## Background
A toy company that supplies supermarket chains needs a mini quadcopter inside a saucer-shaped cage, with a twin-stick remote. Children from eight years up will fly it indoors, close to faces, furniture and other children. The chains send back toys that pinch fingers, ignore "stop" or die with their battery.

We are a plastics moulder with our own electronics assembly. Our moulds open along one line and have no side-moving cores. The craft's final assembly line has no soldering station.

## Goals
- Hover, steer, flip and stop at once on a remote command.
- Sense a hand or the floor without touch in five directions, four sides and below, at 150 mm or more.
- Fly for 0.09 h (5.4 minutes) of hover per charge. The buyer's approvals cover a craft rated at 3.7 V and 11 W in hover.
- Recharge within 90 minutes.
- Answer the remote at 20 m.
- Let a repairer change the craft's battery with a screwdriver.

## Constraints
- Volume: 200,000 sets a year.
- Craft: at most 125 mm across, 60 mm high and 40 g ready to fly.
- Remote: at most 95 × 70 × 42 mm, controls included.
- A 12 mm rod with a round end, standing for a child's finger, must not reach the rotors from any side.
- The cage takes a 17 N knock on its top, and a remote key takes 50 N from a thumb at its middle.
- Charging uses the buyer's stock USB micro-B cable, whose plug body measures up to 10.6 × 8.5 mm.
- The remote runs on AAA cells (IEC LR03, 10.5 × 44.5 mm). Their cover needs a tool and keeps hold of its fastener, as EN IEC 62115 and ASTM F963 ask.

**Design reasoning**

## What 40 grams has to lift
I budget 33 g for the craft and 80 g for the remote with its cells. The craft's pieces add up to about 38.5 g: cage and frame 13.5, cell 8.9, motors 6.8, the rest 9.3. That is over my budget but under the limit. The board's small parts come on top, so I reckon with the full 40 g.

Each of four rotors must therefore hold 0.040 × 9.81 / 4 = 0.098 N in hover. The other load cases are 17 N on the cage's top, 50 N on a key, and fingers from every side.

## Choosing the saucer's size and layout

| Choice | Taken | Alternative | Why it loses |
|---|---|---|---|
| Diameter | 112 mm over the sensors, 37 mm propellers | 125 mm, propellers scaled to 41 mm | Cage and frame grow by 3.2 g. Power goes with mass^1.5 / diameter, so it rises by 2%, and the pieces add up to 41.7 g, over the limit |
| Cell | 380 mAh, 8.9 g | 300 mAh, 7 g | Thrust over weight would rise from 1.17 to 1.23, but the craft would hover for only 0.3 Ah / 3.65 A = 0.082 h, 9% short |
| Drive | Brushed motor, propeller on its shaft | Brushless motor | Needs a three-phase driver per rotor instead of one transistor |
| Cage | Lower frame and top cage | Separate motor frame and lower cage | One more large moulding and one more joint to carry |
| Side sensing | Four emitters, one shared receiver | A receiver at each side | Four or five wires in each spoke instead of two |

The motors stand 32 mm from the centre, so neighbouring axes are 45.3 mm apart and the propeller tips pass 8.3 mm apart. The tips reach a radius of 50.5 mm, 1.6 mm inside the nearest lug of the rim.

## Turning four small propellers
The motor is a 6 × 15 mm coreless type with 17,000 rpm/V and 0.8 Ω. I estimate 30,600 rpm and 0.61 mN·m in hover.

- Current: the motor gives 60 / (2π × 17,000) = 0.56 mN·m per ampere, so hover takes about 1.1 A.
- Voltage: 30,600 / 17,000 + 1.1 × 0.8 = 2.7 V, which leaves room to climb.
- Power: 2.9 to 3.15 W, against a motor rating of 4 W. Full thrust on a full cell takes 3.34 V × 1.55 A = 5.2 W, so the controller must keep it to bursts that the winding's heat allows.

At full thrust on a half-charged cell I expect 33,300 rpm, 0.73 mN·m and 0.46 N in all. That is 0.46 / 0.392 = 1.17 times the weight. It is a thin margin for a flip.

The motor's own sleeve bearings carry the shaft. Three ribs in each pod grip the can, 0.06 mm tight on its diameter. A shoulder carries it from below, and the canopy's collar stops it 0.15 mm above its seat. Two slots in the pod and one across the collar let the downwash reach the can.

## A cage that opens where the rotors turn
The seam lies 1 mm above the propellers' plane, so the propellers go on before the top closes. The frame carries rim, spokes, four guard rings, motor pods, feet and the electronics bay in one moulding. The rim slots of the top cage are open down to the seam, so they need no side cores.

The fourth guard ring narrows the way in under the rim. With three, √(8.4² + 5.5²) = 10.0 mm would stay open there, and the 12 mm rod's round end would stop only 0.7 mm short of the blades. With four, √(5.2² + 3.8²) = 6.4 mm is left, and the rod stops about 2 mm short. The ring lies just inside the sensors' saddles, so that the mould can still open. The largest way in is the cage's widest gap on top, about 9 mm along the slope.

For the 17 N knock I let the four main ribs work alone, 4.25 N each. Along the chord from hub to rim each carries 4.25 × 53.7 / 18.4 = 12.4 N, and the rib arches 3.0 mm above that line. With a section modulus of about 1.0 mm³, taken square to the rib, that gives 37 MPa, or 40 MPa with compression. ABS yields near 40 MPa, so the rings and the other ribs must share the load.

## Stacking the bay
From the ground up: tub floor, cell, board, canopy. The tub hangs 2.9 mm above the ground. Four 1.4 × 8 screws pass tub and frame and bite in the canopy, so they clamp the whole stack and the board within it.

The canopy is milky and has a conical dish with an eye over the receiver. It scatters echoes from all sides downward and lets the board's lamps show. The floor's emitter and receiver look through the tub, with the cell between them.

The charging socket's axis lies 4.5 mm under the spoke above it. Half of an 8.5 mm plug is 4.25 mm, so 0.25 mm remains.

## Wires without soldering
Motor pairs run through the hollow arms and sensor pairs in channels of the four plain spokes. All end in small keyed plugs that mate from above. Each motor plug is rated at 3 A, against about 1.55 A at full thrust. A blocked rotor draws up to 4.2 V / 0.93 Ω = 4.5 A, which must be cut within 0.1 s. The cell's plug uses two poles each way, 8 A against 6.3 A.

The stop key, a lost link or a blocked rotor turns the four motor transistors off. The slide switch cuts the controller's supply, so motor current never passes it.

## A remote for small thumbs
Three AAA cells give 4.5 V for a 3.3 V regulator; two would start at 3.0 V. Bought joystick units stand on four soldered legs each. A round gate inside each unit holds the stick to 25° in every direction. In the corner of a square gate, the dome's edge would rise about 1 mm above its collar and open a slot that can pinch skin as the stick springs back. The round gate keeps the edge 0.4 mm under the collar, but costs full throw on two axes at once. The model leaves out the gates, as it does the units' springs. Twelve keys rest on tactile switches, with 0.3 mm of play under the front. The door's screw has a 2 mm thread behind a lip with a 1.7 mm bore, so it stays in the door.

## Materials and processes

| Pieces | Material | Process | What it asks of the shape |
|---|---|---|---|
| Top cage, frame | ABS | Injection moulding, lacquer | Draft, one line of draw, ribs that feed the rings |
| Canopy, tub | PP | Injection moulding | Even 0.8 mm skins |
| Propellers, two hands | PP | Injection moulding | Blades 0.85 mm thick in the middle so that they fill |
| Power slider, remote shells, door, keys, stick parts | ABS | Injection moulding | Hollow keys, holes where the mould halves meet |
| Sensor sleeves | Silicone | Rubber moulding | Ears at the parting |
| Cell cover, pads, barometer foam | PET, foam | Die cutting | Flat outlines, rounded corners |
| Two boards | FR4 | Etched, placed, soldered | Four layers in the craft for the motor current |

At 200,000 sets a year, moulds suit all the shells. Motors, cell, emitters, receivers, connectors, switches, joysticks, contacts and screws are bought.

## Building and opening it
1. Lay the loaded board on the frame's ledges, press in the motors, lay in the sensors, and plug all in.
2. Put the canopy on and turn the craft over.
3. Add slider, cell and tub, and drive four screws.
4. Press the propellers on, then fit the top cage on its four pins with eight screws from below.
5. In the remote, lay keys and board into the front and screw the back on.

Four screws free the cell, which unplugs. Eight free the propellers.

## Against the brief

| Target | Verdict |
|---|---|
| 125 × 60 mm | Met: 112 × 56 mm |
| 40 g | To be tested on the scales: about 38.5 g by sum, which leaves 1.5 g for the board's small parts, not counted here; PC/ABS would take 1 g of it and leave them 0.5 g |
| Remote 95 × 70 × 42 mm | Met: 85 × 63 mm, 36.6 mm high, under 38 mm with sticks tilted |
| 12 mm rod | To be tested: the largest opening is about 9 mm, on top; under the rim, where the rod comes nearest, its round end stops about 2 mm short of the blades, less if the rings give |
| Five directions | Met in layout: four rim emitters and a floor pair; the sides' shared receiver isn't in the model yet |
| 150 mm sensing | To be tested; I estimate about 200 mm |
| 0.09 h hover | To be tested: at 40 g the cell gives about 4.05 A, and 0.38 Ah / 4.05 A = 0.094 h, only 4% over, so a timed hover must confirm it. At over ten times its one-hour current a cell gives less than its rated charge; if that eats the 4%, the craft must get lighter |
| 3.7 V, 11 W | Voltage met; power missed: 4 × 3.15 W for the motors and 0.06 A × 3.7 V for the electronics make 12.8 W, 17% over; with the losses in cell and leads, the cell itself gives 4.05 A × 3.7 V = 15 W. Will the buyer widen the approvals to 16.5 W, a tenth over that? |
| Steering, flip, instant stop, 20 m range | To be tested; the rotors have no brake, so their run-down counts in the stop |
| 90 minutes' charge | To be tested; about 70 at 0.38 A |
| 17 N on the cage | To be tested: 40 MPa if the main ribs work alone, with no reserve; first I must work out what rings and side ribs carry, and deepen the main ribs' beads if that is too little |
| 50 N on a key | To be tested: 20 MPa in the stem, but the switch below is unproven; if it breaks, the key's flange needs a stop on the board |
| Micro-B plug | To be tested: the largest plug clears the spoke by only 0.25 mm, and the socket's mouth lies 1.1 mm inside the wall; if the plug won't latch, the socket must move outward |
| Battery change | Met: four screws and a plug |
| Remote's AAA cells and cover | Cell size met: 10.8 mm of depth for 10.5 mm, and 47.8 mm between contacts for 44.5 mm and the spring. Screw captive; tests to the standards remain |
| No side cores, no soldering on the line | Met |

The weak spots come from saving mass, and stay open. Thrust is only 1.17 times the weight at 40 g, so the height lost in a flip must be worked out; if a room is too low for it, the craft needs stronger motors. A hard fall can crack ribs, rings or spokes. The gap would bare the rotors, so drop tests must show that the 12 mm rod stays out; if it doesn't, cage and frame need PC/ABS, about 1 g heavier. A finger thinner than 6.4 mm could still enter under the rim, one thinner than about 8 mm from below between the two inner guard rings, and the 9 mm gap on top lets one thinner than that through to the blades as well, so a dummy finger must show that they don't cut it; if they do, the rings must stand closer.

The set can't be released before it has passed the drop and finger tests and all those still open in the table, and the buyer has agreed to the higher power.

design.py (build123d, millimetres) builds the pieces and their assembly, and ends with product, the parts list, where each made piece names the folder of its shop programs. Its other words: bodies: what moves as one, the first standing still; joins: how the copies of a body hold; joints: a tree, each at 0 in the pose drawn; holds_by: the pair that keeps a setting, or hand, or load; stops: copies that meet at the end of a range; cables: drawn only; order: each copy with the way it comes from, and how far; show: about six seconds of the product at work; beside: lies by the product; yearly: how many are made in a year; spec: the ratings, loads, sizes and flows of such a product; drives: what moves each axis; balances: it walks, flies, swims or balances. Part 1 of 2:

FILE: design.py
"""Caged saucer quadcopter with five infrared sensing directions, and its twin-stick remote."""

from functools import cache
from math import cos, radians, sin, sqrt, tan

from build123d import *


# ---------------------------------------------------------------- Craft: x and y run through the rim sensors
HEADING = 45
SENSORS = (0, 90, 180, 270)
ARMS = (135, 45, 315, 225)  # rotors 1 to 4
WALL = 0.9
DRAFT = 1

# Top cage
HEIGHT = 54
RIM_R = 55
SEAM_Z = 29
HUB_R = 3.8
DOME = ((3.2, 53.85), (26, 48.7), (53.7, 35.5))  # radius and height, from the hub to the rim
LIP_R = 53.2
WEB = 1.22
RINGS = (11, 18.5, 26, 35.3, 44.7)
RING_W = 1.55
MAIN_RIB_W, SIDE_RIB_W = 3.1, 2.4
MAIN_BEAD_W, SIDE_BEAD_W, BEAD_H = 1.5, 1.3, 0.7
WINDOW_R, WINDOW_BLEND = 0.8, 0.35
GATE_RING_R = 1
SHOULDER_Z = 33.2
SLOT_Z, SLOT_ANGLE = 32.8, 21
BOSS_R, BOSS_ANGLE = 52.5, 7.5
BOSS_TOP = 33.6
PIN_R, PIN_D, PIN_L = 53.7, 1.1, 1.8

# Frame
RING_Z, RING_IN = 26, 53
DECK_Z = 19
ARM_Z = 12.7
ARM_W, FLANK_R = 7.5, 8
TUB, TUB_R = (35.2, 32.6), 5  # the outline that bay, tub and canopy share
BAY_WALL = 1.3  # also the arms' floors
ARM_FLOOR_Z = ARM_Z + BAY_WALL
SPOKE_W, SPOKE_H = 3.2, 2.2
KNEE_R, KNEE_BEND = 38, 17.5
CHANNEL_W, CHANNEL_Z = 1.3, 17.7
GRIPS, GRIP_W = (21, 31), 1  # radii at which a channel narrows and pinches its pair of leads
ARM_BOSS_D, ARM_BOSS_Z = 3.6, ARM_FLOOR_Z + 1.6  # it leaves a slot of the same width beside it
GUSSET = (1, 12.5, 43)  # under a motor's spoke: thickness, height of its foot on the pod, radius of its tip
GUARDS = ((25.5, DECK_Z), (35, DECK_Z), (44, 20.5), (47.2, 22.25))  # radius and top of each guard ring; the last stays inside the saddles, so that none overhangs it in the mould, and its top just above the spokes
GUARD_W = 1.35
POD_D, POD_Z = 8.3, 5.9
POD_VENT_Z, POD_VENT_TURN, CRUSH_RIB_L = 16, 60, 8.4
FOOT_D = (2.4, 3.2)  # tip and root
FOOT_Z = -2  # the ground, in the craft's own heights
LUG_IN, LUG_W, LUG_Z = 52.1, 4, 25.5
SADDLE_IN, SADDLE_W, FINGER_R = 48.3, 7.3, 51.2
RIM_BOSS_D, RIM_BOSS_Z = 4.4, 24.9
RIM_SEAT_Z = 27
LEDGE_X = 10.5

# Canopy and tub
CANOPY_Z, CROWN_Z, SKIN = 22.2, 25.6, 0.8
CROWN_R, EYE_R = 10.5, 2.8
COLLAR_VENT_W, COLLAR_VENT_Z = 4, 20.2
ARM_SCREW_R, TUB_EAR_R, TUB_EAR = 24, 23.4, (5.2, 1.2)
TUB_Z = 0.9
VENTS_X, VENT_Y = (-6, -4, -2, 0, 2), -12.6

# Drives
MOTOR_R = 32
MOTOR_D, MOTOR_L, MOTOR_Z = 6, 15, 9  # 0615 coreless motor
MOTOR_TOP, MOTOR_PLAY = MOTOR_Z + MOTOR_L, 0.15
SHAFT_D, SHAFT_L = 0.8, 4.8
PROP_Z, PROP_D = 28, 37
PROP_HUB_D, PROP_HUB = 3, (-2.7, 2.2)
BLADE = ((0.8, 2.2, 26), (3.4, 4.2, 31), (5.9, 5.7, 30), (8.4, 6.6, 26), (10.9, 6.9, 21), (13.4, 6.7, 17), (15.9, 6.2, 14), (18.6, 5.4, 12))  # radius, width, blade angle
BLADE_T, BLADE_EDGE = 0.85, 0.55  # thick enough to fill
CAMBER = 0.06  # of the chord
TIP_R = 3.3
PROP_TURN = (84, 0, 88, -4)

# Sensors
SENSOR_Z = 28
SLEEVE_D, SLEEVE_L, SLEEVE_IN = 5, 6.5, 49.5
EAR_AT, EAR_T, EAR_W, EAR_SPAN = 2.4, 1, 1.6, 7
LED_D, LED_FLANGE_D, LED_L, LED_PITCH = 3, 3.8, 5.2, 2.54  # T-1 lamp
BOOT_D, BOOT_BEND, BOOT_ANGLE, BOOT_TAIL = 3.2, 4.5, 50, 4
FLOOR_EYE, FLOOR_EYE_Z = (7.2, -12.5), 11.5
FLOOR_RECEIVER, RECEIVER, RECEIVER_WINDOW = (5.3, 12.6), (6.8, 3.2, 3), (7.4, 3.4)  # Vishay Heimdall package, and its opening in the tub's floor

# Electrics
BOARD, BOARD_T, BOARD_Z = (31.6, 29), 0.8, 13.6
BOARD_TOP = BOARD_Z + BOARD_T
NOTCH_W, NOTCH_Y = 1.3, 14.3
CELL, CELL_STEP = (32, 20, 9), (4, 4)  # 902030 pack, with the taped step that holds its protection circuit; the tub is 33.0 long at its floor
PAD, PAD_R, PAD_AT = (14, 6, 1.6), 1, (2, 6.6)  # a strip of foam on each side of the cell's leads; the radio chip squeezes one by a third
BAROMETER_AT, FOAM = (-0.5, -5.6), (5, 5, 3)
COVER = (CELL[0] - CELL_STEP[0], CELL[1], 0.125)  # film between the pouch and the board's parts
COVER_FLAP = (9, 4)  # under the charging socket
CELL_Z = TUB_Z + SKIN
PLUG_POLES, PLUG_PITCH, PLUG_NOSE, PLUG_WIRE_Z = 2, 1.2, 2.5, 1  # Molex Pico-EZmate
CELL_PITCH, CELL_SOCKET, CELL_SOCKET_X = 1.7, (5.6, 10.4, 1.8), -8.5  # Hirose DF65, five poles
MOTOR_SOCKET, LEAD_SIDES = (14.3, 0.9), (1, -1, 1, -1)  # along and across its arm, and the side that socket and leads take in each
SENSOR_SOCKET_R = (11.9, 10.6, 11.9, 10.6)
USB_Y, USB = -11.85, (7.5, 2.6)  # USB micro-B receptacle; its axis lies 4.5 under the spoke, for the standard's largest plug of 10.6 x 8.5
SWITCH_AT, SWITCH_TRAVEL, SWITCH_LEVER = (-4.5, 12.2), 1.5, 1.3  # C&K PCM12
SLIDER_BAR, SLIDER_KNOB, SLIDER_PROUD, SLIDER_H, SLIDER_PLAY = (6.4, 1.15), 2.2, 2.5, 2.15, 0.2
SWITCH_PEGS = ((-1.5, 0.33), (1.5, 0.33))
AERIAL_AT = (4.4, -9.4)
SCREW_D, SCREW_L, PILOT_D, PILOT_L, CLEAR_D = 1.2, 5, 0.95, 3.7, 1.4
TUB_SCREW_D, TUB_SCREW_L, TUB_PILOT_D, TUB_CLEAR_D = 1.4, 8, 1.1, 1.6

# ---------------------------------------------------------------- Remote: it lies on its back, x to the right, y away from the pilot
REMOTE_AT, REMOTE_TURN = (-92, -30), -40
CASE, CASE_R = (85, 63), 21
CASE_WALL = 1.5
SPLIT_Z, FACE_Z = 12.5, 25
CEILING_Z = FACE_Z - CASE_WALL
STICKS = ((-24, 14.8), (24, 14.8))
COLLAR_D, COLLAR_BORE, COLLAR_H = 25, 19.5, 2.6
PIVOT_Z, STICK_TILT = 20.6, 25
DOME_R, STEM_D, STEM_TOP = 11.2, 4.8, 14.6
CAP_D, CAP, CAP_BEVEL = 13.5, (12.1, 16), 0.9  # its rim passes over the collar with the stick in a corner
GIMBAL, LEVER_D, LEVER_TOP = (12.5, 12.5, 7), 2.6, 12.5
POT, POT_PITCH, POT_PIN_D, POT_HOLE_D = (8, 2.2, 6.6), 2.5, 0.7, 1
LEG_GRID, LEG_D, LEG_HOLE_D, LEG_OUT = (11.4, 10), 1, 1.3, 0.5  # the gimbal's four frame legs, and how far they stand out under the board
LAMP_AT = (0, 15.4)
CLUSTER_TURN = -10
SHIELD_HUB, SHIELD_ARM = (-21.3, -12.3), 7.2
TRIM_HUB, TRIM_ARM = (20.3, -12.7), 6.5
UPPER_KEY, POWER_KEY, STOP_KEY = (8.6, 24.7), (0, -14.4), (0, 3.5)
ROUND_KEY_D, POWER_KEY_D, STOP_KEY_SIZE = 6.2, 8, (18.6, 8)
SHIELD_KEY_R = 3.2  # to its flats
POWER_DISH = (5.2, 0.25)
KEY_PROUD, STOP_KEY_PROUD, KEY_PLAY, KEY_FLANGE = 1.2, 0.25, 0.2, 0.8
KEY_FLOAT, KEY_TRAVEL = 0.3, 0.15  # free play under the front, so that no key presses its switch at rest; the switch's stroke
TACT = (4.2, 3.2, 2.5)  # PTS810 tactile switch
RADIO, RADIO_R, RADIO_T, RADIO_Z = (79, 57), 18, 1.2, 14.8  # the remote's board
RADIO_TOP = RADIO_Z + RADIO_T
RADIO_SOCKET, RADIO_AERIAL = (10, 22), (-10, 11.4)
CASE_SCREWS = ((-35, -2), (35, -2), (0, 24.5), (12, -24.5))
CASE_SCREW_D, CASE_SCREW_L, CASE_PILOT_D, CASE_CLEAR_D, CASE_SEAT_Z = 2, 8, 1.6, 2.2, 13.2
AAA_D, AAA_L, AAA_PITCH, AAA_Z = 10.3, 44.3, 10.7, 6.85  # IEC LR03
WELL, WELL_Y, WELL_TOP, WELL_WALL = (49.4, 32.4), -1, 12.2, 1.2
DOOR, DOOR_T, DOOR_SLIDE = (53, 36), 1.4, 1.6
DOOR_EARS, DOOR_TAB = (64, 7), (10, 6.2)  # the door's wider rear end, and the tab of its screw
DOOR_REAR = WELL_Y - DOOR[1] / 2
TONGUES = [(side * x, edge, width, root) for side in (-1, 1)
           for x, edge, width, root in ((14, DOOR_REAR + DOOR[1], 6, 1.2), (29.4, DOOR_REAR + DOOR_EARS[1], 4, 2.4))]  # two in front and one at each rear corner
DOOR_SCREW, DOOR_SEAT_Z, DOOR_CUP_Z = (0, -22.4), 2, 7.6
DOOR_SCREW_L, WAIST_D, DOOR_LIP = 10, 1.4, (1.7, 1)  # the waisted screw, and the bore and thickness of the lip that its thread cannot fall through
BUZZER_AT = (-12.5, -23.3)
CONTACT_T, CONTACT_DOME, TANG = 0.4, 0.8, (1, 3)


BASE = (Align.CENTER, Align.CENTER, Align.MIN)


def up(z):
    """A level sketch plane whose extrusions rise."""
    return Plane.XY.offset(z)


def down(z):
    """A level sketch plane whose extrusions fall; its y runs the other way."""
    return Plane(origin=(0, 0, z), x_dir=(1, 0, 0), z_dir=(0, 0, -1))


def polar(r, angle):
    return r * cos(radians(angle)), r * sin(radians(angle))


def at_height(shape, z):
    """The level edges of a shape at one height."""
    return shape.edges().filter_by(lambda e: all(abs((e @ t).Z - z) < 1e-4 for t in (0, 0.3, 1)))


def shrunk(sizes, inset):
    return [size - 2 * inset for size in sizes]


def lowered(points, drop):
    return [(r, z - drop) for r, z in points]


RIM_SCREWS = [polar(BOSS_R, a + side * BOSS_ANGLE) for a in SENSORS for side in (-1, 1)]
ARM_SCREWS = [polar(ARM_SCREW_R, a) for a in ARMS]
MOTORS = [polar(MOTOR_R, a) for a in ARMS]
LEDGES = [(sx * LEDGE_X, sy) for sx in (-1, 1) for sy in (-1, 1)]
NOTCHES = LEDGES[0::3]  # two opposite ledges locate the board


def four(quarter):
    return [quarter.rotate(Axis.Z, a) for a in SENSORS]


def meridian(angle):
    """The upright plane through the axis at that bearing."""
    return Plane.XZ.rotated((0, 0, angle))


# ---------------------------------------------------------------- Top cage
def cage_windows():
    """The eleven openings between two main ribs, ring by ring."""
    with BuildSketch() as plan:
        Circle(LIP_R)
        for r in reversed(RINGS):
            Circle(r + RING_W / 2, mode=Mode.SUBTRACT)
            Circle(r - RING_W / 2)
        Circle(HUB_R, mode=Mode.SUBTRACT)
        with Locations((MAIN_RIB_W / sqrt(2), 0)):
            Rectangle(RIM_R, RIM_R, rotation=-45, align=Align.MIN, mode=Mode.INTERSECT)
        with Locations((RINGS[0], 0)):
            Rectangle(RIM_R, SIDE_RIB_W, align=(Align.MIN, Align.CENTER), mode=Mode.SUBTRACT)
        fillet(plan.vertices(), WINDOW_R)
    return plan.sketch


def bead_section(start):
    """The side view of the bead that stiffens a rib from below."""
    with BuildSketch(Plane.XZ) as side:
        with BuildLine():
            upper = ThreePointArc(lowered(DOME, WEB / 2))
            lower = ThreePointArc(lowered(DOME, WEB + BEAD_H))
            Polyline(upper @ 0, (0, HEIGHT - WEB / 2), (0, (lower @ 0).Y), lower @ 0)
            Polyline(upper @ 1, (RIM_R - 0.7, SHOULDER_Z + 0.4), (RIM_R - 0.7, SHOULDER_Z - 0.2), lower @ 1)
        make_face()
        Rectangle(2 * start, 3 * HEIGHT, mode=Mode.SUBTRACT)
    return side.sketch


def cage_quarter():
    """From one main rib to the next, with a sensor's rib in the middle."""
    lip_under = DOME[2][1] - WEB
    with BuildPart() as quarter:
        with BuildSketch(meridian(-45)):
            with BuildLine():
                dome = ThreePointArc(DOME)
                under = ThreePointArc(lowered(DOME, WEB))
                shoulder = TangentArc(dome @ 1, (RIM_R, SHOULDER_Z), tangent=dome % 1)
                Polyline(shoulder @ 1, (RIM_R - 0.07, SEAM_Z), (RIM_R - 1.03, SEAM_Z), (RIM_R - 1.12, SHOULDER_Z + 0.7), under @ 1)
                Polyline(under @ 0, (2, (under @ 0).Y), (2, HEIGHT - 0.06))
                RadiusArc((2, HEIGHT - 0.06), dome @ 0, 36)
            make_face()
        revolve(axis=Axis.Z, revolution_arc=90)
        # Screw bosses beside the sensor
        with Locations([(x, y, SEAM_Z) for x, y in RIM_SCREWS[:2]]):
            Cone(1.55, 1.68, lip_under + 0.5 - SEAM_Z, align=BASE)
            Cone(PILOT_D / 2, PILOT_D / 2 - 0.05, PILOT_L, align=BASE, mode=Mode.SUBTRACT)
            Cone(PILOT_D / 2 + 0.15, PILOT_D / 2 - 0.02, 0.3, align=BASE, mode=Mode.SUBTRACT)
        # Windows; their walls are one web high and draw without draft
        extrude(down(HEIGHT) * cage_windows(), amount=HEIGHT - BOSS_TOP, mode=Mode.SUBTRACT)
        # Slots of the rim
        with BuildSketch(down(SLOT_Z)):
            with PolarLocations(0, 2, -22.5, 90):
                Polygon((0, 0), polar(60, -SLOT_ANGLE / 2), polar(60, SLOT_ANGLE / 2), align=None)
        extrude(amount=SLOT_Z - SEAM_Z, mode=Mode.SUBTRACT)
        # Bead under the sensor's rib, and the finger and notch that hold the sensor down
        extrude(bead_section(RINGS[0]), amount=SIDE_BEAD_W / 2, both=True)
        with BuildSketch(down(DOME[2][1] + 0.8)):
            with Locations((FINGER_R, 0)):
                Rectangle(1.9, 1.7)
        extrude(amount=DOME[2][1] + 0.8 - SENSOR_Z - SLEEVE_D / 2, taper=DRAFT)
        with Locations((RIM_R, 0, SENSOR_Z)):
            Cylinder(SLEEVE_D / 2 + 0.02, 4, rotation=(0, 90, 0), mode=Mode.SUBTRACT)
    return quarter.part


def main_bead():
    """The bead under a main rib, ending in a post with a locating pin."""
    with BuildPart() as bead:
        extrude(bead_section(1.6), amount=MAIN_BEAD_W / 2, both=True)
        with BuildSketch(down(SHOULDER_Z + 1.6)):
            with Locations((PIN_R - 0.25, 0)):
                Rectangle(1.8, 2.2)
        extrude(amount=SHOULDER_Z + 1.6 - SEAM_Z, taper=DRAFT)
        with Locations((PIN_R, 0, SEAM_Z - PIN_L)):
            Cylinder(PIN_D / 2, PIN_L, align=BASE)
        chamfer(at_height(bead, SEAM_Z - PIN_L), 0.2)
    return bead.part


@cache
def make_top_cage():
    hub_under = DOME[0][1] - WEB
    with BuildPart() as cage:
        with BuildSketch(Plane.XZ):  # the hub's middle, with a ring round its gate and a hollow boss under it
            Polygon((0, HEIGHT), (GATE_RING_R, HEIGHT), (2, HEIGHT - 0.06), (2, hub_under), (2.3, hub_under), (2.1, hub_under - 3.5), (1.2, hub_under - 3.5), (1.1, hub_under), (0, hub_under), align=None)
            with Locations((GATE_RING_R, HEIGHT + 0.05)):
                Circle(0.22, mode=Mode.SUBTRACT)
        revolve(axis=Axis.Z)
        add(four(cage_quarter()))
        add(four(main_bead().rotate(Axis.Z, 45)))
        crowns = cage.faces().filter_by(lambda face: len(face.inner_wires()) == 2 * len(RINGS) + 1).group_by(Axis.Z)[-1]
        fillet([edge for crown in crowns for window in crown.inner_wires() for edge in window.edges()], WINDOW_BLEND)
    return cage.part


# ---------------------------------------------------------------- Frame
def deck_outline(inset=0, bay_inset=None):
    """The X that frame and canopy share: the board's bay, flowing into four arms."""
    with BuildSketch() as plan:
        Rectangle(*shrunk(TUB, bay_inset or inset))
        with PolarLocations(0, 2, 45, 180):
            SlotCenterToCenter(2 * MOTOR_R, ARM_W - 2 * inset)
        fillet(plan.vertices().filter_by(lambda v: Vector(v).length < ARM_SCREW_R), FLANK_R + inset)
    return plan.sketch


def spoke_z(r):
    """Height of a spoke's top face: level to the knee, then curving up to the rim."""
    return DECK_Z + KNEE_BEND - sqrt(KNEE_BEND**2 - max(r - KNEE_R, 0) ** 2)


def spoke(start):
    with BuildPart() as bar:
        with BuildSketch(Plane.YZ.offset(start)) as section:
            with Locations((0, DECK_Z)):
                Trapezoid(SPOKE_W, SPOKE_H, 88, align=(Align.CENTER, Align.MIN), rotation=180)
            fillet(section.vertices().group_by(Axis.Y)[0], 0.6)
        extrude(amount=KNEE_R - start)
        revolve(bar.faces().sort_by(Axis.X)[-1], Axis((KNEE_R, 0, DECK_Z + KNEE_BEND), (0, -1, 0)), 59)
        Cylinder(RING_IN + 0.8, 3 * HEIGHT, mode=Mode.INTERSECT)
    return bar.part


def saddle_back(z):
    """Radius of a saddle's rear wall at that height."""
    return SADDLE_IN + (z - spoke_z(SADDLE_IN)) * tan(radians(DRAFT))


def saddle():
    """The cradle of a rim sensor, with its keel down to the spoke."""
    with BuildPart() as cradle:
        with BuildSketch(Plane.YZ.offset(SADDLE_IN)):
            with Locations((0, SENSOR_Z)):
                Circle(SADDLE_W / 2)
                Rectangle(SADDLE_W, 6, align=(Align.CENTER, Align.MIN))
            with Locations((0, SEAM_Z)):
                Rectangle(10, 10, align=(Align.CENTER, Align.MIN), mode=Mode.SUBTRACT)
        extrude(amount=RIM_R - SADDLE_IN)
        with BuildSketch(Plane.XZ):
            Polygon((SADDLE_IN, spoke_z(SADDLE_IN) - 1), (RING_IN, RING_Z - 0.5), (SADDLE_IN, RING_Z - 0.5), align=None)
        extrude(amount=SPOKE_W / 2 + 0.05, both=True)
        with BuildSketch(Plane.XZ):  # the rear wall's draft
            Polygon((SADDLE_IN, spoke_z(SADDLE_IN)), (saddle_back(SEAM_Z), SEAM_Z), (SADDLE_IN, SEAM_Z), align=None)
        extrude(amount=SADDLE_W, both=True, mode=Mode.SUBTRACT)
    return cradle.part


def sensor_bed(grow=0):
    """The sleeve's trough, with a cross slot for its ears. Its rear wall takes a push on the sensor, and is notched for the boot."""
    with BuildPart() as bed:
        with BuildSketch(Plane.YZ.offset(SLEEVE_IN - 0.05 - grow)):
            with Locations((0, SENSOR_Z + 2)):
                SlotCenterToCenter(4, SLEEVE_D + 0.04 + 2 * grow, rotation=90)
        extrude(amount=RIM_R - SLEEVE_IN + 0.05 + grow)
        with BuildSketch(Plane.YZ.offset(SADDLE_IN - 1)):
            with Locations((0, SENSOR_Z + 1.7)):
                SlotCenterToCenter(4, BOOT_D + 0.1 + 2 * grow, rotation=90)
        extrude(amount=3)
        with Locations((SLEEVE_IN + EAR_AT + EAR_T / 2, 0, SENSOR_Z - EAR_W / 2 - 0.05)):
            Box(EAR_T + 0.1, EAR_SPAN + 0.6, 3, align=BASE)
    return bed.part


def frame_room(grow=0):
    """The board's bay, hollow arms, motor seats and wire ways: all that is open from above."""
    wall = BAY_WALL - grow
    with BuildPart() as room:
        with BuildSketch(down(DECK_Z)):
            RectangleRounded(*shrunk(TUB, wall), TUB_R - wall)
            for x, side, width in ((0, 1, USB[0] + 0.5), (SWITCH_AT[0], -1, SWITCH_LEVER + SWITCH_TRAVEL)):  # grooves that pass the socket's mouth and the switch's lever
                with Locations((x, side * (TUB[1] / 2 - WALL - 1))):
                    Rectangle(width + 2 * grow, 2 + 2 * grow)
        extrude(amount=DECK_Z - ARM_Z - grow / 4, taper=DRAFT)
        extrude(down(DECK_Z) * deck_outline(WALL - grow, wall), amount=DECK_Z - ARM_FLOOR_Z + grow, taper=DRAFT)
        with BuildSketch(Plane.XZ, mode=Mode.PRIVATE) as bore:  # a shoulder for the can, and a lead-in at the top
            r = MOTOR_D / 2 + grow
            Polygon((0, POD_Z + WALL - grow), (r - 0.75, POD_Z + WALL - grow), (r - 0.7, MOTOR_Z - grow), (r + 0.03, MOTOR_Z - grow),
                    (r + 0.12, DECK_Z - 0.4), (r + 0.3, DECK_Z), (0, DECK_Z), align=None)
        seat = revolve(bore.sketch, Axis.Z, mode=Mode.PRIVATE)
        with Locations(MOTORS):
            add(seat)
        with BuildSketch(down(DECK_Z)):
            with PolarLocations(MOTOR_R - 2.7, 4, 45):
                RectangleRounded(3.2 + 2 * grow, 1.7 + 2 * grow, 0.5 + grow)
        extrude(amount=DECK_Z - POD_Z - WALL + grow, taper=DRAFT / 2)
    return room.part


def wire_channels(grow=0):
    with BuildPart() as channels:
        with BuildSketch(down(DECK_Z + 1)):
            with PolarLocations(BOARD[1] / 2, 4):
                Rectangle(KNEE_R + 2 - BOARD[1] / 2 + grow, CHANNEL_W + 2 * grow, align=(Align.MIN, Align.CENTER))
        extrude(amount=DECK_Z + 1 - CHANNEL_Z + grow)
    return channels.part


def pod_vents():
    """Two slots in each pod, between its ribs, through which the downwash reaches the can."""
    with BuildPart() as vents:
        with BuildSketch(up(POD_Z - 0.1)):
            with PolarLocations(MOTOR_R, 4, 45):
                with PolarLocations(0, 2, -POD_VENT_TURN, 4 * POD_VENT_TURN):
                    Polygon((2, -0.7), (5, -1.9), (5, 1.9), (2, 0.7), align=None)
        extrude(amount=POD_VENT_Z - POD_Z + 0.1, taper=DRAFT)
    return vents.part


def seam_windows():
    """Across the seam of bay and tub: one passes the shell of a USB micro-B plug, the other guides the power slider."""
    with BuildPart() as windows:
        with BuildSketch(Plane.XZ.offset(TUB[1] / 2)):
            with Locations((0, BOARD_Z - USB[1] / 2)):
                RectangleRounded(USB[0] + 0.5, USB[1] + 0.5, 0.8)
        with BuildSketch(Plane.XZ.offset(-TUB[1] / 2)):
            with Locations((SWITCH_AT[0], BOARD_Z)):
                Rectangle(SLIDER_KNOB + SWITCH_TRAVEL + 4 * SLIDER_PLAY, SLIDER_H + 2 * SLIDER_PLAY, align=(Align.CENTER, Align.MAX))
        extrude(amount=2, both=True)
        with Locations((SWITCH_AT[0], TUB[1] / 2 - 1, BOARD_Z)):  # room for the slider's bar
            Box(SLIDER_BAR[0] + SWITCH_TRAVEL + 0.3, 1.2, 1.5, align=(Align.CENTER, Align.MAX, Align.MAX))
    return windows.part


def guard_quarter():
    """Rim ring and guard rings from one slot to the next but one, with a sensor's spoke and a motor's."""
    with BuildPart() as guard:
        with BuildSketch(meridian(-22.5)):
            with BuildLine():
                Polyline((RING_IN + WALL, RING_Z), (RING_IN + 0.05, RING_Z), (RING_IN, SEAM_Z), (RIM_R - 0.05, SEAM_Z))
                RadiusArc((RIM_R - 0.05, SEAM_Z), (RING_IN + WALL, RING_Z), 5.5)
            make_face()
        with BuildSketch(meridian(-22.5)) as rings:
            with Locations(*GUARDS):
                Trapezoid(GUARD_W, GUARD_W, 89, align=(Align.CENTER, Align.MIN), rotation=180)
            fillet([v for f in rings.faces() for v in f.vertices().group_by(Axis.Y)[0]], 0.35)
        revolve(axis=Axis.Z, revolution_arc=90)
        add([spoke(MOTOR_R + 2).rotate(Axis.Z, 45), spoke(TUB[1] / 2 - WALL), saddle()])
        with BuildSketch(meridian(45)):
            root = MOTOR_R + POD_D / 2 - 0.5
            Polygon((root, GUSSET[1]), (GUSSET[2], spoke_z(GUSSET[2]) - SPOKE_H + 0.2), (root, DECK_Z - 1), align=None)
        extrude(amount=GUSSET[0] / 2, both=True)
        # Screw bosses beside the sensor, and the lug for a pin of the top cage
        with BuildPart() as bosses:
            with Locations([(x, y, RIM_BOSS_Z) for x, y in RIM_SCREWS[:2]]):
                Cone(RIM_BOSS_D / 2, RIM_BOSS_D / 2 + 0.09, SEAM_Z - RIM_BOSS_Z, align=BASE)
            chamfer(at_height(bosses, RIM_BOSS_Z), 0.3)
        with BuildPart() as lug:
            with BuildSketch(down(SEAM_Z)):
                with PolarLocations(LUG_IN, 1, -45):
                    RectangleRounded(3.1, LUG_W, 0.7, align=(Align.MIN, Align.CENTER))
            extrude(amount=SEAM_Z - LUG_Z, taper=DRAFT)
            fillet(at_height(lug, LUG_Z), 0.5)
        with Locations([(x, y, RIM_BOSS_Z) for x, y in RIM_SCREWS[:2]]):
            Cone(SCREW_D + 0.04, SCREW_D, RIM_SEAT_Z - RIM_BOSS_Z, align=BASE, mode=Mode.SUBTRACT)
            Cylinder(CLEAR_D / 2, 6, align=BASE, mode=Mode.SUBTRACT)
        with Locations((*polar(PIN_R, 45), SEAM_Z - PIN_L - 0.6)):
            Cylinder(PIN_D / 2 + 0.1, 3, align=BASE, mode=Mode.SUBTRACT)
        add(sensor_bed(), mode=Mode.SUBTRACT)
    return guard.part


def hull():
    """Bay, arms and motor pods, still solid."""
    with BuildPart() as body:
        extrude(down(DECK_Z) * deck_outline(), amount=DECK_Z - ARM_Z, taper=DRAFT)
        with BuildSketch(Plane.XZ, mode=Mode.PRIVATE) as pod:
            Polygon((0, FOOT_Z), (FOOT_D[0] / 2, FOOT_Z), (FOOT_D[1] / 2, POD_Z), (POD_D / 2 - 0.23, POD_Z), (POD_D / 2, DECK_Z), (0, DECK_Z), align=None)
            fillet(pod.vertices().group_by(Axis.Y)[1].sort_by(Axis.X)[-1], 1.8)
            fillet(pod.vertices().group_by(Axis.Y)[1].sort_by(Axis.X)[0], 0.5)
            fillet(pod.vertices().group_by(Axis.Y)[0].sort_by(Axis.X)[-1], 1)
        pod_body = revolve(pod.sketch, Axis.Z, mode=Mode.PRIVATE)
        with Locations(MOTORS):
            add(pod_body)
        with BuildSketch(down(ARM_Z)):  # the bulge of each wire way
            with PolarLocations(MOTOR_R - 3.3, 4, 45):
                RectangleRounded(3.8, 3.5, 1.2)
        extrude(amount=ARM_Z - POD_Z - 0.05, taper=DRAFT / 2)
    return body.part


def fittings():
    """Ledges that carry the board and enter the tub, pegs for the board's notches, and what grips the motors and the leads."""
    with BuildPart() as inside:
        with BuildSketch(down(BOARD_Z)):
            with GridLocations(2 * LEDGE_X, TUB[1] - 2 * SKIN - 2.5, 2, 2):
                Rectangle(2, 2)
        extrude(amount=BOARD_Z - ARM_Z + 1, taper=DRAFT)
        with BuildSketch(up(BOARD_Z)):
            with Locations([(x, s * (NOTCH_Y + 0.75)) for x, s in NOTCHES]):
                SlotOverall(2.4, 0.96, rotation=90)
            Rectangle(*shrunk(TUB, BAY_WALL / 2), mode=Mode.INTERSECT)
        extrude(amount=BOARD_T - 0.15)
        with PolarLocations(MOTOR_R, 4, 45):  # three crush ribs, 0.06 tight on the can's diameter, each with a lead-in
            with PolarLocations(MOTOR_D / 2 + 0.37, 3):
                with Locations((0, 0, MOTOR_Z)):
                    Cylinder(0.4, CRUSH_RIB_L, align=BASE)
                with Locations((0, 0, MOTOR_Z + CRUSH_RIB_L)):
                    Cone(0.4, 0.15, 0.8, align=BASE)
        # The canopy stands on these bosses, above the motor's leads, which are wedged in between boss and wall
        with Locations([(x, y, ARM_FLOOR_Z) for x, y in ARM_SCREWS]):
            Cone(ARM_BOSS_D / 2, ARM_BOSS_D / 2 - 0.05, ARM_BOSS_Z - ARM_FLOOR_Z, align=BASE)
        with PolarLocations(0, 4):  # pips in the channels
            with Locations([(r, side * (GRIP_W / 2 + 0.5), CHANNEL_Z) for r in GRIPS for side in (-1, 1)]):
                Cylinder(0.5, 0.8, align=BASE)
                with Locations((0, 0, 0.8)):
                    Cone(0.5, 0.3, 0.4, align=BASE)
    return inside.part


@cache
def make_frame():
    with BuildPart() as frame:
        add([hull(), *four(guard_quarter())])
        add([frame_room(), wire_channels(), pod_vents()], mode=Mode.SUBTRACT)
        add(fittings())
        add(seam_windows(), mode=Mode.SUBTRACT)
        with Locations([(x, y, ARM_Z) for x, y in ARM_SCREWS]):
            Cylinder(TUB_CLEAR_D / 2, ARM_BOSS_Z - ARM_Z, align=BASE, mode=Mode.SUBTRACT)
    return frame.part


# ---------------------------------------------------------------- Tub and power slider
def tub_body(inset=0):
    """The tub's outer body, or with an inset the room inside it."""
    with BuildPart() as body:
        with BuildSketch(down(ARM_Z)):
            RectangleRounded(*shrunk(TUB, 0.1 + inset), TUB_R - inset)
        extrude(amount=ARM_Z - TUB_Z - inset, taper=DRAFT)
        fillet(at_height(body, TUB_Z + inset), 1.1 - inset)
    return body.part


def tub_ears():
    """Four ears, each braced to the tub's corner by a gusset on both sides of its screw."""
    with BuildPart() as ear:
        with BuildSketch(down(ARM_Z)):
            SlotCenterPoint((TUB_EAR_R - 3, 0), (TUB_EAR_R, 0), TUB_EAR[0])
        extrude(amount=ARM_Z - TUB_Z - 2, taper=DRAFT / 2)
        with BuildSketch(up(TUB_Z)):
            with Locations((TUB_EAR_R, 0)):
                Rectangle(15, TUB_EAR[0] - 2 * WALL + 0.15)
        extrude(amount=ARM_Z - TUB_EAR[1] - TUB_Z, taper=DRAFT / 2, mode=Mode.SUBTRACT)
        with BuildSketch(Plane.XZ):
            Polygon((ARM_SCREW_R + 0.4, ARM_Z - TUB_EAR[1]), (MOTOR_R, ARM_Z - TUB_EAR[1]), (MOTOR_R, TUB_Z), (ARM_SCREW_R - 6, TUB_Z), align=None)
        extrude(amount=TUB_EAR[0], both=True, mode=Mode.SUBTRACT)
        with Locations((ARM_SCREW_R, 0, TUB_Z)):
            Cylinder(TUB_CLEAR_D / 2, ARM_Z, align=BASE, mode=Mode.SUBTRACT)
    return four(ear.part.rotate(Axis.Z, 45))


@cache
def make_tub():
    """It holds the cell, and comes off from below with the four screws of the arms."""
    shaft = 2 * FLOOR_RECEIVER[0] - LEDGE_X  # a fifth rib, on the far side of the receiver
    with BuildPart() as tub:
        add([tub_body(), *tub_ears()])
        add([tub_body(SKIN), seam_windows()], mode=Mode.SUBTRACT)
        with BuildPart() as ribs:  # they keep the cell in the middle, with 0.3 of play a side
            with BuildSketch(up(CELL_Z - SKIN / 2)):
                with Locations([(x, s * (CELL[1] / 2 + 3)) for x, s in LEDGES + [(shaft, 1)]]):
                    Rectangle(0.9, 5.4)
            extrude(amount=CELL[2] - 1.5, taper=DRAFT / 2)
            chamfer(at_height(ribs, CELL_Z - SKIN / 2 + CELL[2] - 1.5).filter_by(Axis.X).filter_by(lambda e: abs(e.center().Y) < CELL[1] / 2 + 1), 1)
        with BuildSketch(up(CELL_Z - SKIN / 2)):  # a wall between two ribs shuts the receiver's shaft off from the cell
            with Locations((FLOOR_RECEIVER[0], CELL[1] / 2 + 0.9)):
                Rectangle(LEDGE_X - shaft, SKIN)
        extrude(amount=CELL[2] - 2.7, taper=DRAFT / 2)
        with BuildSketch(up(TUB_Z)):  # for the floor sensor's emitter and receiver, and the barometer's air
            with Locations(FLOOR_EYE):
                Circle(2.15)
            with Locations((FLOOR_RECEIVER[0], FLOOR_RECEIVER[1] + 0.5)):
                RectangleRounded(*RECEIVER_WINDOW, 1)
            with Locations([(x, VENT_Y) for x in VENTS_X]):
                SlotOverall(3.4, 1.05, rotation=90)
        extrude(amount=SKIN + 0.3, mode=Mode.SUBTRACT)
    return tub.part


@cache
def make_power_slider():
    """Its bar lies between the switch and the wall, and takes the switch's lever in a pocket; y = 0 is the switch's middle and z = 0 the board's underside."""
    back, foot = 1.8, -SLIDER_PLAY - SLIDER_H
    with BuildPart() as slider:
        with BuildSketch(up(foot)) as plan:
            with Locations((0, back)):
                Rectangle(*SLIDER_BAR, align=(Align.CENTER, Align.MIN))
                Rectangle(SLIDER_KNOB, TUB[1] / 2 + SLIDER_PROUD - SWITCH_AT[1] - back, align=(Align.CENTER, Align.MIN))
            fillet(plan.vertices().group_by(Axis.Y)[-1], 0.5)
        extrude(amount=SLIDER_H)
        with Locations((0, back, foot + 1)):
            Box(SWITCH_LEVER + SLIDER_PLAY, SLIDER_BAR[1], SLIDER_H, align=(Align.CENTER, Align.MIN, Align.MIN), mode=Mode.SUBTRACT)
            with Locations((0, SLIDER_BAR[1])):
                Box(SLIDER_KNOB, 0.6, SLIDER_H, align=(Align.CENTER, Align.MIN, Align.MIN), mode=Mode.SUBTRACT)
    return slider.part


# ---------------------------------------------------------------- Canopy
def canopy_body(inset=0):
    """The canopy's outer body, or with an inset the room inside it."""
    dish = 24  # degrees; the milky crown scatters the rim sensors' echoes from all sides onto their receiver
    with BuildPart() as body:
        extrude(up(DECK_Z) * deck_outline(inset), amount=CANOPY_Z - DECK_Z - inset, taper=3)
        fillet(at_height(body, CANOPY_Z - inset), 2.2 - inset)
        with BuildSketch(Plane.XZ) as crown:
            top = CROWN_Z + 0.6 - 1.25 * inset
            bottom = top - (CROWN_R - EYE_R + 1) * tan(radians(dish))
            Polygon((0, DECK_Z), (14.2 - 0.4 * inset, DECK_Z), (14.2 - 0.4 * inset, CANOPY_Z - 0.3 - inset), (CROWN_R - 0.2 * inset, top), (EYE_R - 1, bottom), (0, bottom), align=None)
            fillet(crown.vertices().sort_by(Axis.Y)[-1], 2.5 - inset)
        revolve(axis=Axis.Z)
        with BuildPart() as collars:  # they centre the motors' tops and keep the cans in their pods
            with BuildSketch(up(DECK_Z)):
                with Locations(MOTORS):
                    Circle(POD_D / 2 - 1.2 * inset)
            extrude(amount=MOTOR_TOP + MOTOR_PLAY + SKIN - inset - DECK_Z, taper=DRAFT)
            if not inset:
                fillet(at_height(collars, MOTOR_TOP + MOTOR_PLAY + SKIN), SKIN)
    return body.part


def collar_vents():
    """A slot across each collar passes the shaft, and lays the can's top and both its sides open to the downwash."""
    with BuildPart() as vents:
        with BuildSketch(down(PROP_Z)):
            with PolarLocations(MOTOR_R, 4, 45):
                Rectangle(COLLAR_VENT_W + 2 * (PROP_Z - COLLAR_VENT_Z) * tan(radians(2)), POD_D + 2)
        extrude(amount=PROP_Z - COLLAR_VENT_Z, taper=2)
    return vents.part


@cache
def make_canopy():
    with BuildPart() as canopy:
        add(canopy_body())
        add([canopy_body(SKIN), collar_vents()], mode=Mode.SUBTRACT)
        with Locations((0, 0, DECK_Z)):
            Cylinder(EYE_R, 10, align=BASE, mode=Mode.SUBTRACT)
        # Screw bosses, which stand on those of the arms
        with BuildSketch(down(CANOPY_Z - SKIN / 2)):
            with Locations(ARM_SCREWS):
                Circle(1.5)
        extrude(amount=CANOPY_Z - SKIN / 2 - ARM_BOSS_Z, taper=DRAFT / 2)
        with Locations([(x, y, ARM_BOSS_Z) for x, y in ARM_SCREWS]):
            Cone(TUB_PILOT_D / 2, TUB_PILOT_D / 2 - 0.06, CANOPY_Z - SKIN - ARM_BOSS_Z, align=BASE, mode=Mode.SUBTRACT)
            Cone(TUB_PILOT_D / 2 + 0.2, TUB_PILOT_D / 2 - 0.02, 0.3, align=BASE, mode=Mode.SUBTRACT)
        # Fingers that enter the bay and hold the board down on its ledges, each tied to the wall
        with BuildSketch(down(CANOPY_Z - SKIN)):
            with Locations([(x, s * (BOARD[1] / 2 - 0.4)) for x, s in LEDGES]):
                Rectangle(1.1, 1.6)
        extrude(amount=CANOPY_Z - SKIN - BOARD_TOP, taper=DRAFT / 2)
        with BuildPart():
            with Locations([(x, s * (BOARD[1] / 2 + 1.4), DECK_Z) for x, s in LEDGES]):
                Box(0.9, 3, CANOPY_Z - SKIN - DECK_Z, align=BASE)
            add(canopy_body(SKIN / 2), mode=Mode.INTERSECT)
    return canopy.part


# ---------------------------------------------------------------- Propellers
def blade_arch(width, angle):
    """How far the middle of a section lies above its chord, along the shaft."""
    return CAMBER * width / cos(radians(angle)) ** 2


def blade_section(r, width, angle, hand):
    """A thin cambered aerofoil across the blade. hand 1 turns anticlockwise, seen from above."""
    rise = hand * width / 2 * tan(radians(angle))
    lead, trail = Vector(r, width / 2, rise), Vector(r, -width / 2, -rise)
    slant = cos(radians(angle))
    land, half, middle = Vector(0, 0, BLADE_EDGE / 2 / slant), Vector(0, 0, BLADE_T / 2 / slant), Vector(r, 0, blade_arch(width, angle))
    return Face(Wire([Edge.make_three_point_arc(trail - land, middle - half, lead - land), Edge.make_line(lead - land, lead + land),
                      Edge.make_three_point_arc(lead + land, middle + half, trail + land), Edge.make_line(trail + land, trail - land)]))


def propeller(hand):
    with BuildPart() as prop:
        loft([blade_section(*row, hand) for row in BLADE])
        with BuildSketch(up(-5)):
            RectangleRounded(PROP_D, 7.4, TIP_R)
        extrude(amount=10, mode=Mode.INTERSECT)
        add(prop.part.rotate(Axis.Z, 180))
        with BuildSketch(Plane.XZ) as hub:
            Polygon((0, PROP_HUB[0]), (PROP_HUB_D / 2 - 0.1, PROP_HUB[0]), (PROP_HUB_D / 2, 0), (PROP_HUB_D / 2 - 0.05, PROP_HUB[1]), (0, PROP_HUB[1]), align=None)
            fillet(hub.vertices().group_by(Axis.Y)[-1].sort_by(Axis.X)[-1], 0.9)
        revolve(axis=Axis.Z)
        with Locations((0, 0, PROP_HUB[0])):
            Cylinder(SHAFT_D / 2 - 0.02, MOTOR_TOP + SHAFT_L - PROP_Z - PROP_HUB[0], align=BASE, mode=Mode.SUBTRACT)
            Cone(SHAFT_D / 2 + 0.2, SHAFT_D / 2 - 0.02, 0.3, align=BASE, mode=Mode.SUBTRACT)
    return prop.part


@cache
def make_propeller_cw():
    return propeller(-1)


@cache
def make_propeller_ccw():
    return propeller(1)


# ---------------------------------------------------------------- Sensor sleeve, foam pads, the cell's cover, and the flight board
@cache
def make_sensor_sleeve():
    r = SLEEVE_D / 2
    with BuildPart() as sleeve:
        with BuildSketch(Plane.XZ):  # soft, and 0.4 tight on the emitter, with a lead-in
            Polygon((LED_D / 2 + 0.15, 0), (r - 0.04, 0), (r, EAR_AT), (r, EAR_AT + EAR_T), (r - 0.04, SLEEVE_L - 0.2), (r - 0.2, SLEEVE_L), (LED_D / 2 + 0.06, SLEEVE_L),
                    (LED_D / 2 - 0.2, EAR_AT + EAR_T / 2), (LED_D / 2 - 0.2, 0.6), align=None)
        revolve(axis=Axis.Z)
        with BuildSketch(up(EAR_AT)):
            RectangleRounded(EAR_W, EAR_SPAN, 0.3)
            Circle(r - 0.4, mode=Mode.SUBTRACT)
        extrude(amount=EAR_T)
    return sleeve.part


@cache
def make_cell_pad():
    with BuildPart() as pad:
        with BuildSketch():
            RectangleRounded(PAD[0], PAD[1], PAD_R)
        extrude(amount=PAD[2])
    return pad.part


@cache
def make_barometer_foam():
    """Open-cell foam, stuck down by its rim; the barometer, 1 mm high, sinks into it and is kept from draught and light."""
    with BuildPart() as pad:
        with BuildSketch():
            RectangleRounded(FOAM[0], FOAM[1], PAD_R)
        extrude(amount=FOAM[2])
    return pad.part


COVER_CORNERS = [(COVER[0] - CELL[0] / 2, -COVER[1] / 2), (COVER[0] - CELL[0] / 2, COVER[1] / 2), (-CELL[0] / 2, COVER[1] / 2), (-CELL[0] / 2, -COVER[1] / 2),
                 *[(sx * COVER_FLAP[0] / 2, -COVER[1] / 2 - out * COVER_FLAP[1]) for sx, out in ((-1, 0), (-1, 1), (1, 1), (1, 0))]]
COVER_R = 1


@cache
def make_cell_cover():
    with BuildPart() as film:
        with BuildSketch() as plan:
            Polygon(*COVER_CORNERS, align=None)
            fillet(plan.vertices(), COVER_R)
        extrude(amount=COVER[2])
    return film.part


BOARD_CORNER = 3.5
SWITCH_HOLES = [(SWITCH_AT[0] + x, SWITCH_AT[1] + y) for x, y in SWITCH_PEGS]
EYE_HOLES = [(FLOOR_EYE[0] + side * LED_PITCH / 2, FLOOR_EYE[1]) for side in (-1, 1)]


@cache
def make_flight_board():
    with BuildPart() as board:
        with BuildSketch():
            RectangleRounded(*BOARD, BOARD_CORNER)
            with Locations([(x, s * (NOTCH_Y + 1)) for x, s in NOTCHES]):
                SlotCenterToCenter(2, NOTCH_W, rotation=90, mode=Mode.SUBTRACT)
            with Locations(SWITCH_HOLES + EYE_HOLES):
                Circle(0.45, mode=Mode.SUBTRACT)
        extrude(amount=BOARD_T)
    return board.part


# ---------------------------------------------------------------- Bought parts of the craft
@cache
def make_motor_can():
    """Steel can with its end cap, the fixed magnet and two sintered sleeves."""
    r, bore = MOTOR_D / 2, SHAFT_D / 2 + 0.02
    with BuildPart() as can:
        with BuildSketch(Plane.XZ):
            Polygon((0, 0), (r - 0.2, 0), (r, 0.2), (r, MOTOR_L - 0.25), (r - 0.25, MOTOR_L), (1.3, MOTOR_L), (1.3, MOTOR_L + 0.4), (bore, MOTOR_L + 0.4),
                    (bore, MOTOR_L - 1.2), (0.6, MOTOR_L - 1.2), (0.6, 5), (bore, 5), (bore, 4), (2.05, 4), (2.05, MOTOR_L - 1), (r - 0.35, MOTOR_L - 1),
                    (r - 0.35, 2.2), (0.8, 2.2), (0.8, 1.1), (0, 1.1), align=None)
        revolve(axis=Axis.Z)
    return can.part


@cache
def make_motor_rotor():
    """Commutator, ironless winding cup and shaft."""
    r, top = SHAFT_D / 2, MOTOR_L + SHAFT_L
    with BuildPart() as rotor:
        with BuildSketch(Plane.XZ):
            Polygon((0, 1.15), (0.6, 1.15), (0.6, 2.7), (2.5, 2.7), (2.5, MOTOR_L - 1.6), (2.2, MOTOR_L - 1.6), (2.2, 3.5), (0.8, 3.5), (0.8, 3.95), (r, 3.95),
                    (r, top - 0.1), (r - 0.1, top), (0, top), align=None)
        revolve(axis=Axis.Z)
    return rotor.part


def lamp_body():
    with BuildPart() as lamp:
        Cylinder(LED_FLANGE_D / 2, 1, align=BASE)
        Cylinder(LED_D / 2, LED_L, align=BASE)
        fillet(at_height(lamp, LED_L), LED_D / 2 - 0.1)
    return lamp.part


def leaded_lamp(legs):
    with BuildPart() as lamp:
        add(lamp_body())
        with Locations([(side * LED_PITCH / 2, 0, -legs) for side in (-1, 1)]):
            Box(0.5, 0.5, legs, align=BASE)
    return lamp.part


@cache
def make_floor_emitter():
    return leaded_lamp(BOARD_TOP + 0.4 - FLOOR_EYE_Z)


@cache
def make_rim_emitter():
    """A wired emitter whose bent legs lie in a heat-shrink boot."""
    with BuildPart() as emitter:
        add(lamp_body())
        with BuildLine(Plane.XZ):
            bend = JernArc((0, 0), (0, -1), BOOT_BEND, BOOT_ANGLE)
            Line(bend @ 1, bend @ 1 + (bend % 1) * BOOT_TAIL)
        with BuildSketch():
            Circle(BOOT_D / 2)
        sweep()
    return emitter.part


@cache
def make_floor_receiver():
    """A block with two lenses side by side."""
    with BuildPart() as receiver:
        Box(RECEIVER[0], RECEIVER[1], RECEIVER[2] - 0.8, align=BASE)
        with Locations([(side * RECEIVER[0] / 4, 0, RECEIVER[2] - 1.4) for side in (-1, 1)]):
            Sphere(1.4)
    return receiver.part


@cache
def make_shrink_tube():
    """It reaches from the board to the tub's floor, so that the emitter shines only downward."""
    length, back = FLOOR_EYE_Z - TUB_Z - 0.1, FLOOR_EYE_Z - BOARD_Z + 0.1
    with BuildPart() as tube:
        with BuildSketch(Plane.XZ):
            a, b = LED_FLANGE_D / 2 - 0.01, LED_D / 2 - 0.01
            Polygon((a, back), (a + 0.3, back), (a + 0.3, 1.3), (b + 0.35, 2.2), (b + 0.35, length), (b, length), (b, 1), (a, 1), align=None)
        revolve(axis=Axis.Z)
    return tube.part


@cache
def make_cell():
    with BuildPart() as cell:
        Box(*CELL, align=BASE)
        with Locations((CELL[0] / 2, 0, CELL_STEP[1])):
            Box(2 * CELL_STEP[0], CELL[1], CELL[2], align=BASE, mode=Mode.SUBTRACT)
        fillet(cell.edges().filter_by(Axis.X), 1.2)
    return cell.part


def plug_outline(grip=0):
    """The wires leave toward +x; one cut corner keys it."""
    half = ((PLUG_POLES + 0.7) * PLUG_PITCH + grip) / 2
    with BuildSketch() as plan:
        Polygon((-1.4, -half), (1.8, -half), (1.8, 0.4 - half), (PLUG_NOSE, 0.4 - half), (PLUG_NOSE, half - 0.4), (1.8, half - 0.4), (1.8, half), (-0.8, half), (-1.4, half - 0.6), align=None)
    return plan.sketch


@cache
def make_socket():
    with BuildPart() as housing:
        with Locations((PLUG_NOSE, 0)):
            Box(4.5, (PLUG_POLES + 1.5) * PLUG_PITCH, 1.4, align=(Align.MAX, Align.CENTER, Align.MIN))
        extrude(up(0.3) * plug_outline(), amount=2, mode=Mode.SUBTRACT)
    return housing.part


@cache
def make_plug():
    with BuildPart() as housing:
        extrude(up(0.3) * plug_outline(0.03), amount=1.35)
    return housing.part


def cell_plug_outline(grip=0):
    """The wires leave toward +x; one cut corner keys it."""
    back, nose, half = 0.9 - CELL_SOCKET[0] / 2, CELL_SOCKET[0] / 2, (CELL_SOCKET[1] + grip) / 2 - 0.5
    with BuildSketch() as plan:
        Polygon((back, -half), (nose - 0.8, -half), (nose - 0.8, 0.4 - half), (nose, 0.4 - half), (nose, half - 0.4), (nose - 0.8, half - 0.4), (nose - 0.8, half),
                (back + 0.6, half), (back, half - 0.6), align=None)
    return plan.sketch


@cache
def make_cell_socket():
    with BuildPart() as housing:
        Box(CELL_SOCKET[0], CELL_SOCKET[1], CELL_SOCKET[2] - 0.2, align=BASE)
        extrude(up(0.3) * cell_plug_outline(), amount=2, mode=Mode.SUBTRACT)
    return housing.part


@cache
def make_cell_plug():
    with BuildPart() as housing:
        extrude(up(0.3) * cell_plug_outline(0.03), amount=CELL_SOCKET[2] - 0.3)
    return housing.part


@cache
def make_charging_socket():
    """USB micro-B, its mouth toward +y."""
    with BuildPart() as shell:
        with BuildSketch(Plane.XZ.offset(1.65)):
            with Locations((0, USB[1] / 2)):
                RectangleRounded(*USB, 0.6)
        extrude(amount=-5)
        with BuildSketch(Plane.XZ.offset(0.2)):
            with Locations((0, USB[1] / 2)):
                RectangleRounded(6.9, 1.85, 0.4)
                Rectangle(5, 0.6, mode=Mode.SUBTRACT)
        extrude(amount=-4, mode=Mode.SUBTRACT)
    return shell.part


@cache
def make_power_switch():
    with BuildPart() as case:
        with Locations((0, -0.3)):
            Box(6.7, 2.6, 1.4, align=BASE)
        with Locations((0, -1, 0.3)):
            Box(SWITCH_LEVER + SWITCH_TRAVEL, 1.6, 0.85, align=BASE, mode=Mode.SUBTRACT)
        with Locations([(x, -y, -0.25) for x, y in SWITCH_PEGS]):
            Cylinder(0.38, 0.5)
    return case.part


@cache
def make_power_lever():
    with BuildPart() as lever:
        with Locations((0, -0.25, 0.325)):
            Box(SWITCH_LEVER, 2.85, 0.8, align=(Align.CENTER, Align.MAX, Align.MIN))
    return lever.part


def tapping_screw(d, length):
    with BuildPart() as screw:
        Cylinder(0.95 * d, 0.83 * d, align=BASE)
        fillet(at_height(screw, 0.83 * d), 0.35 * d)
        with BuildSketch(Plane.XZ):
            Polygon((0, 0), (0, -length), (0.1 * d, -length), (d / 2, 0.8 * d - length), (d / 2, 0), align=None)
        revolve(axis=Axis.Z)
        with BuildSketch(down(0.83 * d)):
            Rectangle(1.1 * d, 0.25 * d)
            Rectangle(0.25 * d, 1.1 * d)
        extrude(amount=0.4 * d, mode=Mode.SUBTRACT)
    return screw.part

@cache
def make_screw():
    return tapping_screw(SCREW_D, SCREW_L)


@cache
def make_tub_screw():
    return tapping_screw(TUB_SCREW_D, TUB_SCREW_L)


# ---------------------------------------------------------------- Remote
def cluster(hub, arm):
    """Four keys round a point, each with the way that it faces."""
    return [(Vector(hub) + polar(arm, CLUSTER_TURN + a), CLUSTER_TURN + a) for a in (0, 90, 180, 270)]


KEYS = {
    "Round key": [(Vector(side * UPPER_KEY[0], UPPER_KEY[1]), 0) for side in (-1, 1)] + cluster(TRIM_HUB, TRIM_ARM),
    "Shield key": cluster(SHIELD_HUB, SHIELD_ARM),
    "Power key": [(Vector(POWER_KEY), 0)],
    "Stop key": [(Vector(STOP_KEY), 0)],
}
KEY_SPOTS = [spot for spots in KEYS.values() for spot, _ in spots]
AAA_ROWS = [WELL_Y + k * AAA_PITCH for k in (-1, 0, 1)]
TANG_X = (WELL[0] - TANG[0]) / 2
TANGS = [(TANG_X, WELL_Y - AAA_PITCH / 2), (-TANG_X, WELL_Y + AAA_PITCH / 2), (TANG_X, AAA_ROWS[2]), (-TANG_X, AAA_ROWS[0])]
LAMP_HOLES = [(LAMP_AT[0] + side * LED_PITCH / 2, LAMP_AT[1]) for side in (-1, 1)]
POT_R, POT_SIDES = (GIMBAL[1] + POT[1]) / 2, (90, 180)


def key_outline(kind, grow=0):
    with BuildSketch() as plan:
        if kind == "Shield key":
            RegularPolygon(SHIELD_KEY_R + grow, 5, major_radius=False, rotation=180)
            fillet(plan.vertices(), 1.5 + grow)
        elif kind == "Stop key":
            RectangleRounded(STOP_KEY_SIZE[0] + 2 * grow, STOP_KEY_SIZE[1] + 2 * grow, 3.2 + grow)
        else:
            Circle((POWER_KEY_D if kind == "Power key" else ROUND_KEY_D) / 2 + grow)
    return plan.sketch


def key(kind, proud):
    """A hollow cap with a flange under the front and a stem down to its switch; z = 0 is the flange's top."""
    top = KEY_FLOAT + CASE_WALL + proud
    lean = top * tan(radians(DRAFT))
    with BuildPart() as cap:
        loft([key_outline(kind), up(top) * key_outline(kind, -lean)])
        fillet(at_height(cap, top), 0.6)
        extrude(up(-1) * key_outline(kind, KEY_FLANGE), amount=1)
        loft([up(-1) * key_outline(kind, -1), up(top - 1.25) * key_outline(kind, -1 - lean)], mode=Mode.SUBTRACT)
        foot = RADIO_TOP + TACT[2] - CEILING_Z + KEY_FLOAT
        with Locations((0, 0, foot)):
            Cone(0.9, 1, top - 1.25 - foot, align=BASE)
    return cap.part


@cache
def make_round_key():
    return key("Round key", KEY_PROUD)


@cache
def make_shield_key():
    return key("Shield key", KEY_PROUD)


@cache
def make_power_key():
    with BuildPart() as cap:
        add(key("Power key", KEY_PROUD))
        with Locations((0, 0, KEY_FLOAT + CASE_WALL + KEY_PROUD - POWER_DISH[1])):
            Cone(POWER_DISH[0] / 2 - 0.4, POWER_DISH[0] / 2, POWER_DISH[1], align=BASE, mode=Mode.SUBTRACT)
    return cap.part


@cache
def make_stop_key():
    return key("Stop key", STOP_KEY_PROUD)


def case_half(plane, depth, edge, inset=0):
    """One half of the case from the seam, or with an inset the room inside it."""
    with BuildPart() as half:
        with BuildSketch(plane):
            RectangleRounded(CASE[0] - 2 * inset, CASE[1] - 2 * inset, CASE_R - inset)
        extrude(amount=depth - inset, taper=1.5)
        fillet(at_height(half, plane.origin.Z + plane.z_dir.Z * (depth - inset)), edge - inset)
    return half.part


def front_body(inset=0):
    return case_half(up(SPLIT_Z), FACE_Z - SPLIT_Z, 2.5, inset)


def back_body(inset=0):
    return case_half(down(SPLIT_Z), SPLIT_Z, 4, inset)


def collar_room():
    with BuildPart() as room:
        with Locations([(x, y, CEILING_Z) for x, y in STICKS]):
            Cone(DOME_R + 0.3, COLLAR_BORE / 2, CASE_WALL + COLLAR_H - 0.8, align=BASE)
    return room.part


@cache
def make_remote_front():
    with BuildPart() as front:
        add(front_body())
        with BuildPart() as collars:
            with Locations([(x, y, FACE_Z) for x, y in STICKS]):
                Cone(COLLAR_D / 2, COLLAR_BORE / 2 + 1.2, COLLAR_H, align=BASE)
            fillet(at_height(collars, FACE_Z + COLLAR_H), 0.8)
        add([front_body(CASE_WALL), collar_room()], mode=Mode.SUBTRACT)
        with BuildSketch(up(CEILING_Z)):
            with Locations(STICKS):
                Circle(COLLAR_BORE / 2)
            with Locations(LAMP_AT):
                Circle(LED_D / 2 + 0.1)
            for kind, spots in KEYS.items():
                hole = key_outline(kind, KEY_PLAY)
                with Locations([Location(spot, turn) for spot, turn in spots]):
                    add(hole)
        extrude(amount=6, mode=Mode.SUBTRACT)
        # Bosses that clamp the board
        with Locations([(x, y, RADIO_TOP) for x, y in CASE_SCREWS]):
            Cone(1.9, 2, CEILING_Z - RADIO_TOP, align=BASE)
            Cone(CASE_PILOT_D / 2, CASE_PILOT_D / 2 - 0.06, 6.5, align=BASE, mode=Mode.SUBTRACT)
            Cone(CASE_PILOT_D / 2 + 0.3, CASE_PILOT_D / 2 - 0.01, 0.5, align=BASE, mode=Mode.SUBTRACT)
    return front.part


def door_outline(grow=0, slide=0):
    """The door with its ears and tab; grown, and drawn out by its slide, the recess that takes it."""
    with BuildSketch() as plan:
        with Locations((0, DOOR_REAR - slide - grow)):
            RectangleRounded(DOOR[0] + 2 * grow, DOOR[1] + slide + 2 * grow, 1.9 + grow, align=(Align.CENTER, Align.MIN))
            RectangleRounded(DOOR_EARS[0] + 2 * grow, DOOR_EARS[1] + slide + 2 * grow, 0.5 + grow, align=(Align.CENTER, Align.MIN))
            with Locations((DOOR_SCREW[0], 0)):
                RectangleRounded(DOOR_TAB[0] + 2 * grow, 2 * DOOR_TAB[1], 3 + grow)
    return plan.sketch


def well_body(wall):
    """The cells' well with the door's recess, from below: the room, or with a wall the housing round it."""
    with BuildPart() as well:
        with BuildSketch(up(0)):
            with Locations((0, WELL_Y)):
                RectangleRounded(WELL[0] + 0.5 + 2 * wall, WELL[1] + 0.2 + 2 * wall, 0.3 + wall)
        extrude(amount=WELL_TOP + wall, taper=DRAFT / 2)
        extrude(door_outline(0.15 + wall, DOOR_SLIDE), amount=DOOR_T + wall)
        with BuildSketch(up(0)):
            with Locations((DOOR_SCREW[0], DOOR_SCREW[1] - DOOR_SLIDE / 2)):
                SlotCenterToCenter(DOOR_SLIDE, 6.1 + 2 * wall, rotation=90)
        extrude(amount=DOOR_CUP_Z + wall, taper=DRAFT)
    return well.part
